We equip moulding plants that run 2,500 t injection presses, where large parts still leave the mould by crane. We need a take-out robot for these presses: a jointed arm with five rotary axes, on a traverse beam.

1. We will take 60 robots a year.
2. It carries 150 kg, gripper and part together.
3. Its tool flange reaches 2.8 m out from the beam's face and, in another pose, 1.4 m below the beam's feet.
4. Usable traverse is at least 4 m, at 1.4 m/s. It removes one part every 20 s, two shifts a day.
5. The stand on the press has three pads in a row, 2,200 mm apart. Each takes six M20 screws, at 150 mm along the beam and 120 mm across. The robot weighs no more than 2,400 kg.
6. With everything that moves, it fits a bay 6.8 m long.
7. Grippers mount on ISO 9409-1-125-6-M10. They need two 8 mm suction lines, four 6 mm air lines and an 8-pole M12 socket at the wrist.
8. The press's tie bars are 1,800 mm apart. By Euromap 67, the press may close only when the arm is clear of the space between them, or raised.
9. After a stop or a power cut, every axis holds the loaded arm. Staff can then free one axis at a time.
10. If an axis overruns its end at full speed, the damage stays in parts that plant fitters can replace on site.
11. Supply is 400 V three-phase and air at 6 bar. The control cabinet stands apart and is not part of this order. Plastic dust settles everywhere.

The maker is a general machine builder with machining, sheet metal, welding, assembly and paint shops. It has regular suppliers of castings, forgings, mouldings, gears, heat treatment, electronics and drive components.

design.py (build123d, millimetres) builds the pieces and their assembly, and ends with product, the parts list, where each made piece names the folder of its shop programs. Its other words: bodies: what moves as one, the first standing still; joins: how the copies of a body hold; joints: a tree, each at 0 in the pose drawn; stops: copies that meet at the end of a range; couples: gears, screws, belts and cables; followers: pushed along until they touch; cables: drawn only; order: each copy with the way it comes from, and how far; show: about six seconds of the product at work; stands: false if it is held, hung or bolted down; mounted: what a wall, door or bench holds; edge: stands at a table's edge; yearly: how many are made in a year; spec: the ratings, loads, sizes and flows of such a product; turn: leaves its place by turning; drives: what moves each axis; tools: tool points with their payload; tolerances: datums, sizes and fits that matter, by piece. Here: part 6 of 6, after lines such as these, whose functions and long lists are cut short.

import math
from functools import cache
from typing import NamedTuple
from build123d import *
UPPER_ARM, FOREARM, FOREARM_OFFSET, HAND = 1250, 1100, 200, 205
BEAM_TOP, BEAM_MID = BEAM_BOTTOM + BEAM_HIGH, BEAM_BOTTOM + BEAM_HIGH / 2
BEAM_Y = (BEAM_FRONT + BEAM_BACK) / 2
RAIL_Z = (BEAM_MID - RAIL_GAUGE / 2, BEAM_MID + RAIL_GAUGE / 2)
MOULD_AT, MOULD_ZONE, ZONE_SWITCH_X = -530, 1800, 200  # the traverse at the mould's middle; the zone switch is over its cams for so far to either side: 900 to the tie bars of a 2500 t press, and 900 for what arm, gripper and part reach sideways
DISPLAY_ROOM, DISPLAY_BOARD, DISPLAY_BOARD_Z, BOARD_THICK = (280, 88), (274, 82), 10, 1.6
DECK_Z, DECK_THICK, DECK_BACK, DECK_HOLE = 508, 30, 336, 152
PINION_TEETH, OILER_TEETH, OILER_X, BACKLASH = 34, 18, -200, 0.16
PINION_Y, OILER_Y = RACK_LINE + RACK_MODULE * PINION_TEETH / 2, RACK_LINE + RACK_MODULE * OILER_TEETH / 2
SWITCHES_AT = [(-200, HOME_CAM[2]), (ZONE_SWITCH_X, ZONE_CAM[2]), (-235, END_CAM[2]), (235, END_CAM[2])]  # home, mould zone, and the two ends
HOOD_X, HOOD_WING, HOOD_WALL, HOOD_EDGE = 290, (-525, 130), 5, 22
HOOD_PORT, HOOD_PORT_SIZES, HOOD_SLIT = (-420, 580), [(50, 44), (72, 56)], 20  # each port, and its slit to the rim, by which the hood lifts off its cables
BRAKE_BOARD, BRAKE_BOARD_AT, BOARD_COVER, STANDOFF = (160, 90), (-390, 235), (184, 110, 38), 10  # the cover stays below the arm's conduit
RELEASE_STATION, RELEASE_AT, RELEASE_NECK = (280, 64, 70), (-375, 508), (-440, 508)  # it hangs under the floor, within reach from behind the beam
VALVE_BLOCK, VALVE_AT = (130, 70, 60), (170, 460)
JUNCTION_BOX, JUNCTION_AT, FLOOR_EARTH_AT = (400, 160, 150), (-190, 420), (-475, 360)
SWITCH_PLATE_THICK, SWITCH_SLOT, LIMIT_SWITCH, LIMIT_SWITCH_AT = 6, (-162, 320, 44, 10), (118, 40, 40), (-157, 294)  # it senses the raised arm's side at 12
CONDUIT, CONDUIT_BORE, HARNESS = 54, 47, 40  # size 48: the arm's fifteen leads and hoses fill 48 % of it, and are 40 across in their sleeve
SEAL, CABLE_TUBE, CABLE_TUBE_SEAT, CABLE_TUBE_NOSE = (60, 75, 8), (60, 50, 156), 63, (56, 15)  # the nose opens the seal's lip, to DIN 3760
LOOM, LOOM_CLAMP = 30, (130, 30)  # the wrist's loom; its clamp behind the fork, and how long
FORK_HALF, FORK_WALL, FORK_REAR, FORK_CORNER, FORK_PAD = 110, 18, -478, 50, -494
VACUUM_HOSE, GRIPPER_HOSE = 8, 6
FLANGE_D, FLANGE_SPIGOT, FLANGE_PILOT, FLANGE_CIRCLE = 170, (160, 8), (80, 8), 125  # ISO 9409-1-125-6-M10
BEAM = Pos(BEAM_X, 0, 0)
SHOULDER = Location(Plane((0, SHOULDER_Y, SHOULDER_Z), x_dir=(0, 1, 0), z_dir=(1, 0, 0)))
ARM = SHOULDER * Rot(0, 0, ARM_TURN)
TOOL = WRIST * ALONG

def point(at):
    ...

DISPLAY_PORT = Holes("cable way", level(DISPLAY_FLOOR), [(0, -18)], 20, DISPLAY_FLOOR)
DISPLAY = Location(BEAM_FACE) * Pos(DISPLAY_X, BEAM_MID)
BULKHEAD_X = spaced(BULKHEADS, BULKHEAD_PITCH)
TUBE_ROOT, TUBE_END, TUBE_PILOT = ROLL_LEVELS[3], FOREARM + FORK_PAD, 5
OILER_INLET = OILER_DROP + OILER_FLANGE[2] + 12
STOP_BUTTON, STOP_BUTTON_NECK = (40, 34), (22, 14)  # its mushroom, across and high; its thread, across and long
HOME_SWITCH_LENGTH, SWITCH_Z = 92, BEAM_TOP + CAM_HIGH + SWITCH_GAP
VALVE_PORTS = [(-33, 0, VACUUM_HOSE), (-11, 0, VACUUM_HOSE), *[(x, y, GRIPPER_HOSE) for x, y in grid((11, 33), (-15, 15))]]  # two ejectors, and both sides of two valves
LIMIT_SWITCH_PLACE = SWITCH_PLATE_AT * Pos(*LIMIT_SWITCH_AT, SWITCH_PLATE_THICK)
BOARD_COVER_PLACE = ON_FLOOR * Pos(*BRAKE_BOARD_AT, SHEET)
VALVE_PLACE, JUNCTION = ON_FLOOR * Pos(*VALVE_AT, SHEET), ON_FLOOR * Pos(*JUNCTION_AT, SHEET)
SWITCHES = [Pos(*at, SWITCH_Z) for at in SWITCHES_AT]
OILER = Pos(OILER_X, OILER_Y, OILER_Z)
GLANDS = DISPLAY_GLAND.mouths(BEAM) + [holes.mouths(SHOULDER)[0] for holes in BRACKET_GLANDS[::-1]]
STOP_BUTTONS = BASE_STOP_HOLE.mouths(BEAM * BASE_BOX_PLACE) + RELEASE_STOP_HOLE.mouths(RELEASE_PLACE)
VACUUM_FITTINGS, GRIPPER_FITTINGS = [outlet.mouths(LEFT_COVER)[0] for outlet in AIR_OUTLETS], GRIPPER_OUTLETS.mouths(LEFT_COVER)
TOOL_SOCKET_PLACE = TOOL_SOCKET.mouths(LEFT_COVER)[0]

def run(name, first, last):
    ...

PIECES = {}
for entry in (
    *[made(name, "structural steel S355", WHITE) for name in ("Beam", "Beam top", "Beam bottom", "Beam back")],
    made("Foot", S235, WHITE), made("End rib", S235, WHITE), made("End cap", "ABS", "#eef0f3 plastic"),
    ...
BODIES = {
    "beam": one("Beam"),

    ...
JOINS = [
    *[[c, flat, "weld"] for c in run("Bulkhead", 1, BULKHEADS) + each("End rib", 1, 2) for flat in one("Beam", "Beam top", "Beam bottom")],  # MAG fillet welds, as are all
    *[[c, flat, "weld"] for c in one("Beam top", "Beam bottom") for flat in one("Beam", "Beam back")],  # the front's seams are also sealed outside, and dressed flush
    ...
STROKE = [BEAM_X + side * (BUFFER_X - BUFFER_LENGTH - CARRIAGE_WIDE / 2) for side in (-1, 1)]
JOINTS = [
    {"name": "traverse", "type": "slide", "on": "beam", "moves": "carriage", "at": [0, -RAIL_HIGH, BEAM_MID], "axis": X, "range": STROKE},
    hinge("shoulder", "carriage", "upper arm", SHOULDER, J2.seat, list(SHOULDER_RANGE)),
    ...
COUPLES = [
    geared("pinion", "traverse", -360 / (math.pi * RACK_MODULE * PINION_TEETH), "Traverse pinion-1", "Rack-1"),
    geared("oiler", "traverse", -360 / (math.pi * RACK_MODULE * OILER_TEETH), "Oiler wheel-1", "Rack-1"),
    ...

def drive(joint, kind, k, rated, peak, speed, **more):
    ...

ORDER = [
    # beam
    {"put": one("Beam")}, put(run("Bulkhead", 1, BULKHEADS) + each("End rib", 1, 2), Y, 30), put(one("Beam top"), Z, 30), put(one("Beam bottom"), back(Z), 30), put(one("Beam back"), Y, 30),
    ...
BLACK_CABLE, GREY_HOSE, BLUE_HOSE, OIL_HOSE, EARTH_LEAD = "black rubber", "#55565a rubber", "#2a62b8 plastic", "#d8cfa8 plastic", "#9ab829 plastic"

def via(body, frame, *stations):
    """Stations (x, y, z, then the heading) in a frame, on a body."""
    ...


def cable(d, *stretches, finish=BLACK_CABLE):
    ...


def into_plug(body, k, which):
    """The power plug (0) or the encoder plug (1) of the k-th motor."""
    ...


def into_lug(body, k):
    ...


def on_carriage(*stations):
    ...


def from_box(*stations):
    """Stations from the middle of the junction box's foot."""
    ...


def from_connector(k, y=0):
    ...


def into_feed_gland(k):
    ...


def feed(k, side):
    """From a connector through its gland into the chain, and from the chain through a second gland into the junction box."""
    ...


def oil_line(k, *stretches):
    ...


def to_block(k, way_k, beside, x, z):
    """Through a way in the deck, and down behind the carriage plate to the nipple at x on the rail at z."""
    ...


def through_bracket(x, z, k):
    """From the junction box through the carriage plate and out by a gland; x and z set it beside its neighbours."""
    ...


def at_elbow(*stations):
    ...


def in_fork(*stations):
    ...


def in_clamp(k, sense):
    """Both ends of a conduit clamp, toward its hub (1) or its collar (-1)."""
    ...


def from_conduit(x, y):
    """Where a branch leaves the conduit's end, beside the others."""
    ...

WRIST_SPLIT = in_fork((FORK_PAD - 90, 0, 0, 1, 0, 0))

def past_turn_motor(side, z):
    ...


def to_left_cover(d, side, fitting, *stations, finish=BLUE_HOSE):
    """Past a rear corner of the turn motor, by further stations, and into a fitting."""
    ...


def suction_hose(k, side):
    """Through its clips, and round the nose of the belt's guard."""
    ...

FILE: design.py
def from_valve(x, y, hose):
    """Over the junction box to the conduit's mouth."""
    run_y, top = 0.6 * x + 0.2 * y, JUNCTION_BOX[2] + 12
    return cable(hose, via("carriage", VALVE_PLACE, (x, y, VALVE_BLOCK[2] + 10, 0, 0, 1)), from_box((210, 45 + run_y, top, -1, 0, 0), (-195, 45 + run_y, top, -1, 0, 0), (-240, run_y / 2, 110, 0, -1, -0.8)), CONDUIT_MOUTH, finish=BLUE_HOSE)


def to_switch(k):
    x, y = SWITCHES_AT[k]
    side = math.copysign(1, x)
    start = (200, -60 + 4 * k, 100, 1, 0, 0) if side > 0 else (x - JUNCTION_AT[0], -JUNCTION_BOX[1] / 2, 100, 0, -1, 0)
    return cable(5, from_box(start), on_carriage((x, y + 45, 600, 0, -1, -0.2)), via("carriage", SWITCHES[k], (0, 0, HOME_SWITCH_LENGTH, 0, 0, -1)))


CONDUIT_MOUTH = on_carriage((HOOD_PORT[0], HOOD_WING[1] + 110, HOOD_PORT[1], 0, -1, 0))

# The cabinet (not drawn) feeds three connectors on the closed base box. Base connector: earth, and the nine phases of traverse, shoulder and elbow on 70 A contacts.
# Wrist connector: earth, the nine phases of roll, bend and turn on 40 A contacts, three 24 V rails and air. Signal connector: 68 of its 72 contacts.
# Rails, each behind its breaker there: 400 V three-phase, 32 A, to six servo drives; 24 V, 10 A, for the brakes; 24 V, 4 A, for valves, switches, tool and display;
# and 24 V, 6 A, with a battery behind it, for the release station alone. Each drive gives its encoder 5 V, 0.2 A. Air is at 6 bar.
# Stop circuit: two channels to a safety relay in the cabinet. In series in each lie the emergency stop buttons on the cabinet, on the teach pendant (with its enabling
# switch), on the base box and on the release station, the gate of the cell's fence, the press's stop contacts (Euromap 67), and an opening contact of the release key.
# Each end switch gives that relay two outputs. It is a stop of category 1: the drives halt and hold the arm, the brakes' 24 V is cut, and the torque goes off 0.3 s later.
# A 36 V suppressor across each coil lets its springs close the brake in under 0.1 s, also when the mains fail. It restarts only by hand.
# The stop circuit leaves the release rail live, and that rail reaches a coil only through the key and that coil's own button, for as long as this is held: it has no way
# to the brakes' rail or to the drives' relays. A turned key opens both channels, so the drives stay off.
# Mould area free (Euromap 67, two channels): the press may close only while the zone switch is clear of its cam, or the limit switch finds the upper arm raised.
# Earth: a screw on the beam, one on the hood's floor, and a core in each motor's cable.
# The power and the signal bundle run through the energy chain to the two sides of the junction box under the hood. From there:
#   traverse motor: drive 1, 17 A, 41 A peak, and its 1 A brake, by a cable of 14; its encoder by one of 7
#   shoulder motor: drive 2, 26 A, 65 A peak, and its 1.1 A brake, by a cable of 16 through the bracket; its encoder by one of 7
#   elbow motor: drive 3, the same, by the arm's conduit and a branch of 16; its encoder by a branch of 7
#   roll motor: drive 4, 6.5 A, 19 A peak, and its 0.8 A brake, by the conduit and a branch of 10; its encoder by a branch of 7
#   bend and turn motors: drives 5 and 6, the same, by the conduit, the loom through the roll axis and branches of 10; their encoders by branches of 7
#   brake board: the six brake outputs behind an 8 A fuse, and the encoders' 3.6 V cell, by a cable of 10; the drives' brake relays by one of 6
#   release station: its buttons, behind their own fuse, by a cable of 10 to the brake board; its stop button and key, in the stop circuit, by one of 6
#   home switch: one 24 V input; mould zone, two end switches and the shoulder's limit switch: two safe inputs each
#   valve block: four 24 V outputs, two inputs from its vacuum switches, and air; two suction and four gripper hoses go on in conduit and loom to the fittings at the wrist
#   tool socket: 24 V and six inputs for the grip and part sensors, by conduit, loom and a branch of 6
# The base box's stop button is wired to the signal connector by a cable of 5.
# The display takes 24 V, behind a 0.5 A fuse, from the wrist connector, and a serial line from the signal connector, through the beam.
# Feeds, conduit and loom are bundles of leads and hoses, each drawn as one cable; the small ones end on the walls of the junction box and the board's cover, without their glands
CABLES = [
    *feed(0, -1), *feed(1, 1), cable(22, from_connector(2, 25), into_feed_gland(0)),
    cable(6, from_connector(1, -30), into_lug("beam", 0), finish=EARTH_LEAD),
    cable(6, from_box((-200, -60, 12, -1, 0, 0)), into_lug("carriage", 1), finish=EARTH_LEAD),
    cable(5, from_connector(2, -30), via("beam", GLANDS[0], (0, 0, 60, 0, 0, -1))),

    cable(7, from_connector(0, -30), via("beam", GLANDS[0], (0, 0, 60, 0, 0, -1), (0, 0, -32, 0, 0, -1)),
          via("beam", BEAM, (-150, BEAM_Y, BEAM_MID - 35, 1, 0, 0), (BULKHEAD_X[-1] + 30, BEAM_Y, BEAM_MID - 35, 1, 0, 0)),
          via("beam", BEAM * DISPLAY, (*DISPLAY_PORT.points[0], -40, 0, 0, 1), (*DISPLAY_PORT.points[0], DISPLAY_BOARD_Z, 0, 0, 1))),
    cable(5, from_connector(0, 30), via("beam", STOP_BUTTONS[0], (0, 0, -STOP_BUTTON_NECK[1], 0, 0, 1))),
    # under the hood
    cable(14, from_box((-20, -55, 150, 0, 0, 1)), into_plug("carriage", 0, 0)),
    cable(7, from_box((60, -70, 150, 0, 0, 1)), into_plug("carriage", 0, 1)),
    cable(10, from_box((-50, -80, 40, 0, -1, 0)), via("carriage", BOARD_COVER_PLACE, (BOARD_COVER[0] / 2, 30, 25, -1, 0, 0))),
    cable(6, from_box((-200, -30, 60, -1, 0, 0)), on_carriage((-450, 345, 555, 0, -1, -0.2)), via("carriage", BOARD_COVER_PLACE, (-45, BOARD_COVER[1] / 2, 25, 0, -1, 0))),
    cable(6, on_carriage((RELEASE_NECK[0] + 6, RELEASE_NECK[1], DECK_Z + 16, 0, 0, 1)), from_box((-200, 60, 70, 1, 0, 0))),
    cable(10, on_carriage((*RELEASE_NECK, DECK_Z + 16, 0, 0, 1), (-480, 440, 570, -0.3, -1, 0)), via("carriage", BOARD_COVER_PLACE, (-72, BOARD_COVER[1] / 2, 25, 0, -1, 0))),
    *[to_switch(k) for k in range(len(SWITCHES))],
    cable(6, from_box((200, 10, 45, 1, 0, 0)), via("carriage", VALVE_PLACE, (-58, -20, 45, 1, 0, 0))),
    cable(10, from_box((200, 55, 35, 1, 0, 0)), via("carriage", VALVE_PLACE, (-43, 15, 30, 1, 0, 0)), finish=BLUE_HOSE),
    *[from_valve(*port) for port in VALVE_PORTS],
    # oil for the six guide blocks and the rack
    *[to_block(k, *line) for k, line in enumerate(((0, -4, -130, RAIL_Z[1]), (0, 0, -130, RAIL_Z[0]), (0, 4, -85, RAIL_Z[0]), (1, -4, 85, RAIL_Z[1]), (1, 0, 130, RAIL_Z[0]), (1, 4, 130, RAIL_Z[1])))],
    oil_line(6, on_carriage((150, -20, 552, -1, 0, 0), (-150, -10, 556, -1, 0.3, 0), (OILER_X, OILER_Y - 30, 556, 0, 1, 0)), via("carriage", OILER, (0, 0, OILER_INLET, 0, 0, -1))),
    # shoulder
    cable(16, through_bracket(0, 9, 3), on_carriage((380, -380, 720, 0.45, -0.8, 0.45)), into_plug("carriage", 1, 0)),
    cable(7, through_bracket(-9, -8, 2), on_carriage((290, -400, 670, 0.2, -1, 0.4), (325, -545, 745, 0.1, -1, 0)), into_plug("carriage", 1, 1)),
    cable(12, through_bracket(8, -9, 1), via("carriage", SHOULDER, (140, 282, -15, -1, 0.2, -0.1)), via("carriage", LIMIT_SWITCH_PLACE, (LIMIT_SWITCH[0] / 2 + 22, 0, LIMIT_SWITCH[2] / 2, -1, 0, 0))),
    # the arm's conduit
    cable(32, from_box((-175, -80, 69, 0, -1, 0)), CONDUIT_MOUTH),
    cable(CONDUIT, CONDUIT_MOUTH, on_carriage((HOOD_PORT[0], HOOD_WING[1] + 30, HOOD_PORT[1], 0, -1, 0), (HOOD_PORT[0], HOOD_WING[1] - 30, HOOD_PORT[1], 0, -1, 0), (-470, -430, 510, -0.25, -1, -0.1)),
          via("upper arm", ARM, (-30, 30, -600, 0.6, 0.15, -1), (125, 20, -672, 1, 0, 0)), in_clamp(0, -1), finish=GREY_HOSE),
    cable(HARNESS, in_clamp(0, -1)[1:], via("upper arm", ARM, (450, 0, -285, 1, 0, 0), (1075, 0, -268, 1, 0, 0)), in_clamp(1, 1)[:1]),
    cable(CONDUIT, in_clamp(1, 1), via("upper arm", ARM, (1150, 125, -610, -0.45, 1, -0.15)),
          at_elbow((290, 0, -420, 0.05, 0, 1), (262, 12, -200, -0.3, 0.04, 1)), in_clamp(2, 1), finish=GREY_HOSE),
    # elbow and roll motors
    cable(16, from_conduit(-15.3, 0), at_elbow((165, -65, 120, -1, -0.8, 0.1), (60, -180, 125, -0.8, -0.8, 0.2)), into_plug("elbow housing", 2, 0)),
    cable(7, from_conduit(-8, 15), at_elbow((170, -50, 136, -1, -0.7, 0.2), (70, -150, 145, -0.8, -0.7, 0.2)), into_plug("elbow housing", 2, 1)),
    *[cable(d, from_conduit(*at), at_elbow((160, -70, 98, -1, -0.8, 0), (20, y + 50, 100, -0.6, -1, 0)), into_plug("elbow housing", 3, which))
      for which, d, at, y in ((0, 10, (-8, -15), -370), (1, 7, (-1, 19), -270))],
    # the loom through the roll axis, and the wrist
    cable(LOOM, from_conduit(8.3, 0), at_elbow((190, -65, 140, -0.6, -0.7, 0.4), (80, -185, 110, -0.35, -0.45, -0.8), (CABLE_TUBE[2] + 10, -FOREARM_OFFSET, 0, 1, 0, 0), (TUBE_ROOT - 60, -FOREARM_OFFSET, 0, 1, 0, 0)),
          in_fork((FORK_PAD - LOOM_CLAMP[0], 0, 0, 1, 0, 0)), WRIST_SPLIT),
    *[cable(d, WRIST_SPLIT, past_turn_motor(side, 14), in_fork((-312, side * 58, 36, 0.35, -side * 0.25, 1)), into_plug("forearm", 4, which)) for which, d, side in ((0, 10, 1), (1, 7, -1))],
    *[cable(d, WRIST_SPLIT, past_turn_motor(side, 2), in_fork((-326, side * 60, -58, 0.1, -side * 0.25, -1)), into_plug("forearm", 5, which)) for which, d, side in ((0, 10, -1), (1, 7, 1))],
    suction_hose(0, 1), suction_hose(1, -1),
    *[to_left_cover(GRIPPER_HOSE, side, fitting) for side, fitting in zip((1, 1, -1, -1), GRIPPER_FITTINGS)],
    to_left_cover(6, -1, TOOL_SOCKET_PLACE, finish=BLACK_CABLE),
]

product = {
    "name": "Take-out robot for injection presses: jointed arm on a traverse beam",
    "yearly": 60,
    "pieces": PIECES,
    "bodies": BODIES,
    "joins": JOINS,
    "joints": JOINTS,
    "stops": [{"joint": "traverse", "at": STROKE[k], "between": ["Carriage plate-1", f"Buffer-{k + 1}"]} for k in (0, 1)],
    "couples": COUPLES,
    "followers": [{"joint": f"{side} absorber", "between": [f"Absorber rod-{k + 1}", "Striker-1"], "toward": -1} for k, side in enumerate(("left", "right"))],
    # Rated: the lesser of the reducer's rating and the motor's torque through its gearing, less the losses. Speeds are the top speeds, of the lightly loaded arm.
    # The shoulder turns about 160 degrees in a take-out cycle of 20 s, a mean 1.4 rpm: at its rated torque all the while, its reducer lasts 29000 hours.
    "drives": [
        drive("traverse", "Traverse", 1, 5000, 12500, 1600), drive("shoulder", "Arm", 1, 8900, 17500, 81), drive("elbow", "Arm", 2, 3700, 9300, 97),
        drive("roll", "Wrist", 1, 850, 2400, 130), drive("bend", "Wrist", 2, 850, 2200, 130), drive("turn", "Wrist", 3, 450, 1100, 200, **{"with": "bend"})],
    "tools": [{"on": "Tool flange-1", "at": point(TOOL * Pos(0, 0, HAND)), "payload_kg": 150}],
    "cables": CABLES,
    "order": ORDER,
    "tolerances": {"together": [["Carriage plate", "Shoulder bracket"], ["Carriage plate", "Deck"]]},
    "show": [
        {"move": {"traverse": MOULD_AT, "shoulder": 42, "elbow": -32, "bend": -55}, "seconds": 1.2},
        {"move": {"shoulder": 34, "elbow": -18, "bend": -61}, "seconds": 0.5},
        {"move": {"shoulder": 0, "elbow": -20, "bend": -20}, "seconds": 1},
        {"move": {"traverse": -2600, "roll": 90, "turn": 180}, "seconds": 1.9},
        {"move": {"shoulder": 40, "elbow": -35, "roll": 0, "bend": 10, "turn": 0}, "seconds": 1.2},
        {"move": {"traverse": 0, "shoulder": 0, "elbow": 0, "bend": 0}, "seconds": 1.9}],
    "stands": False,
    "mounted": run("Foot", 1, 3),
    "edge": [0, -1, 0],  # its feet are bolted to a stand on the press, and the arm works below them, in front of the beam
    "spec": {
        "grams": 1850000,
        "volts": 400,
        "mates": [["Tool flange-1", f"PCD {FLANGE_CIRCLE}"]],
    },
}
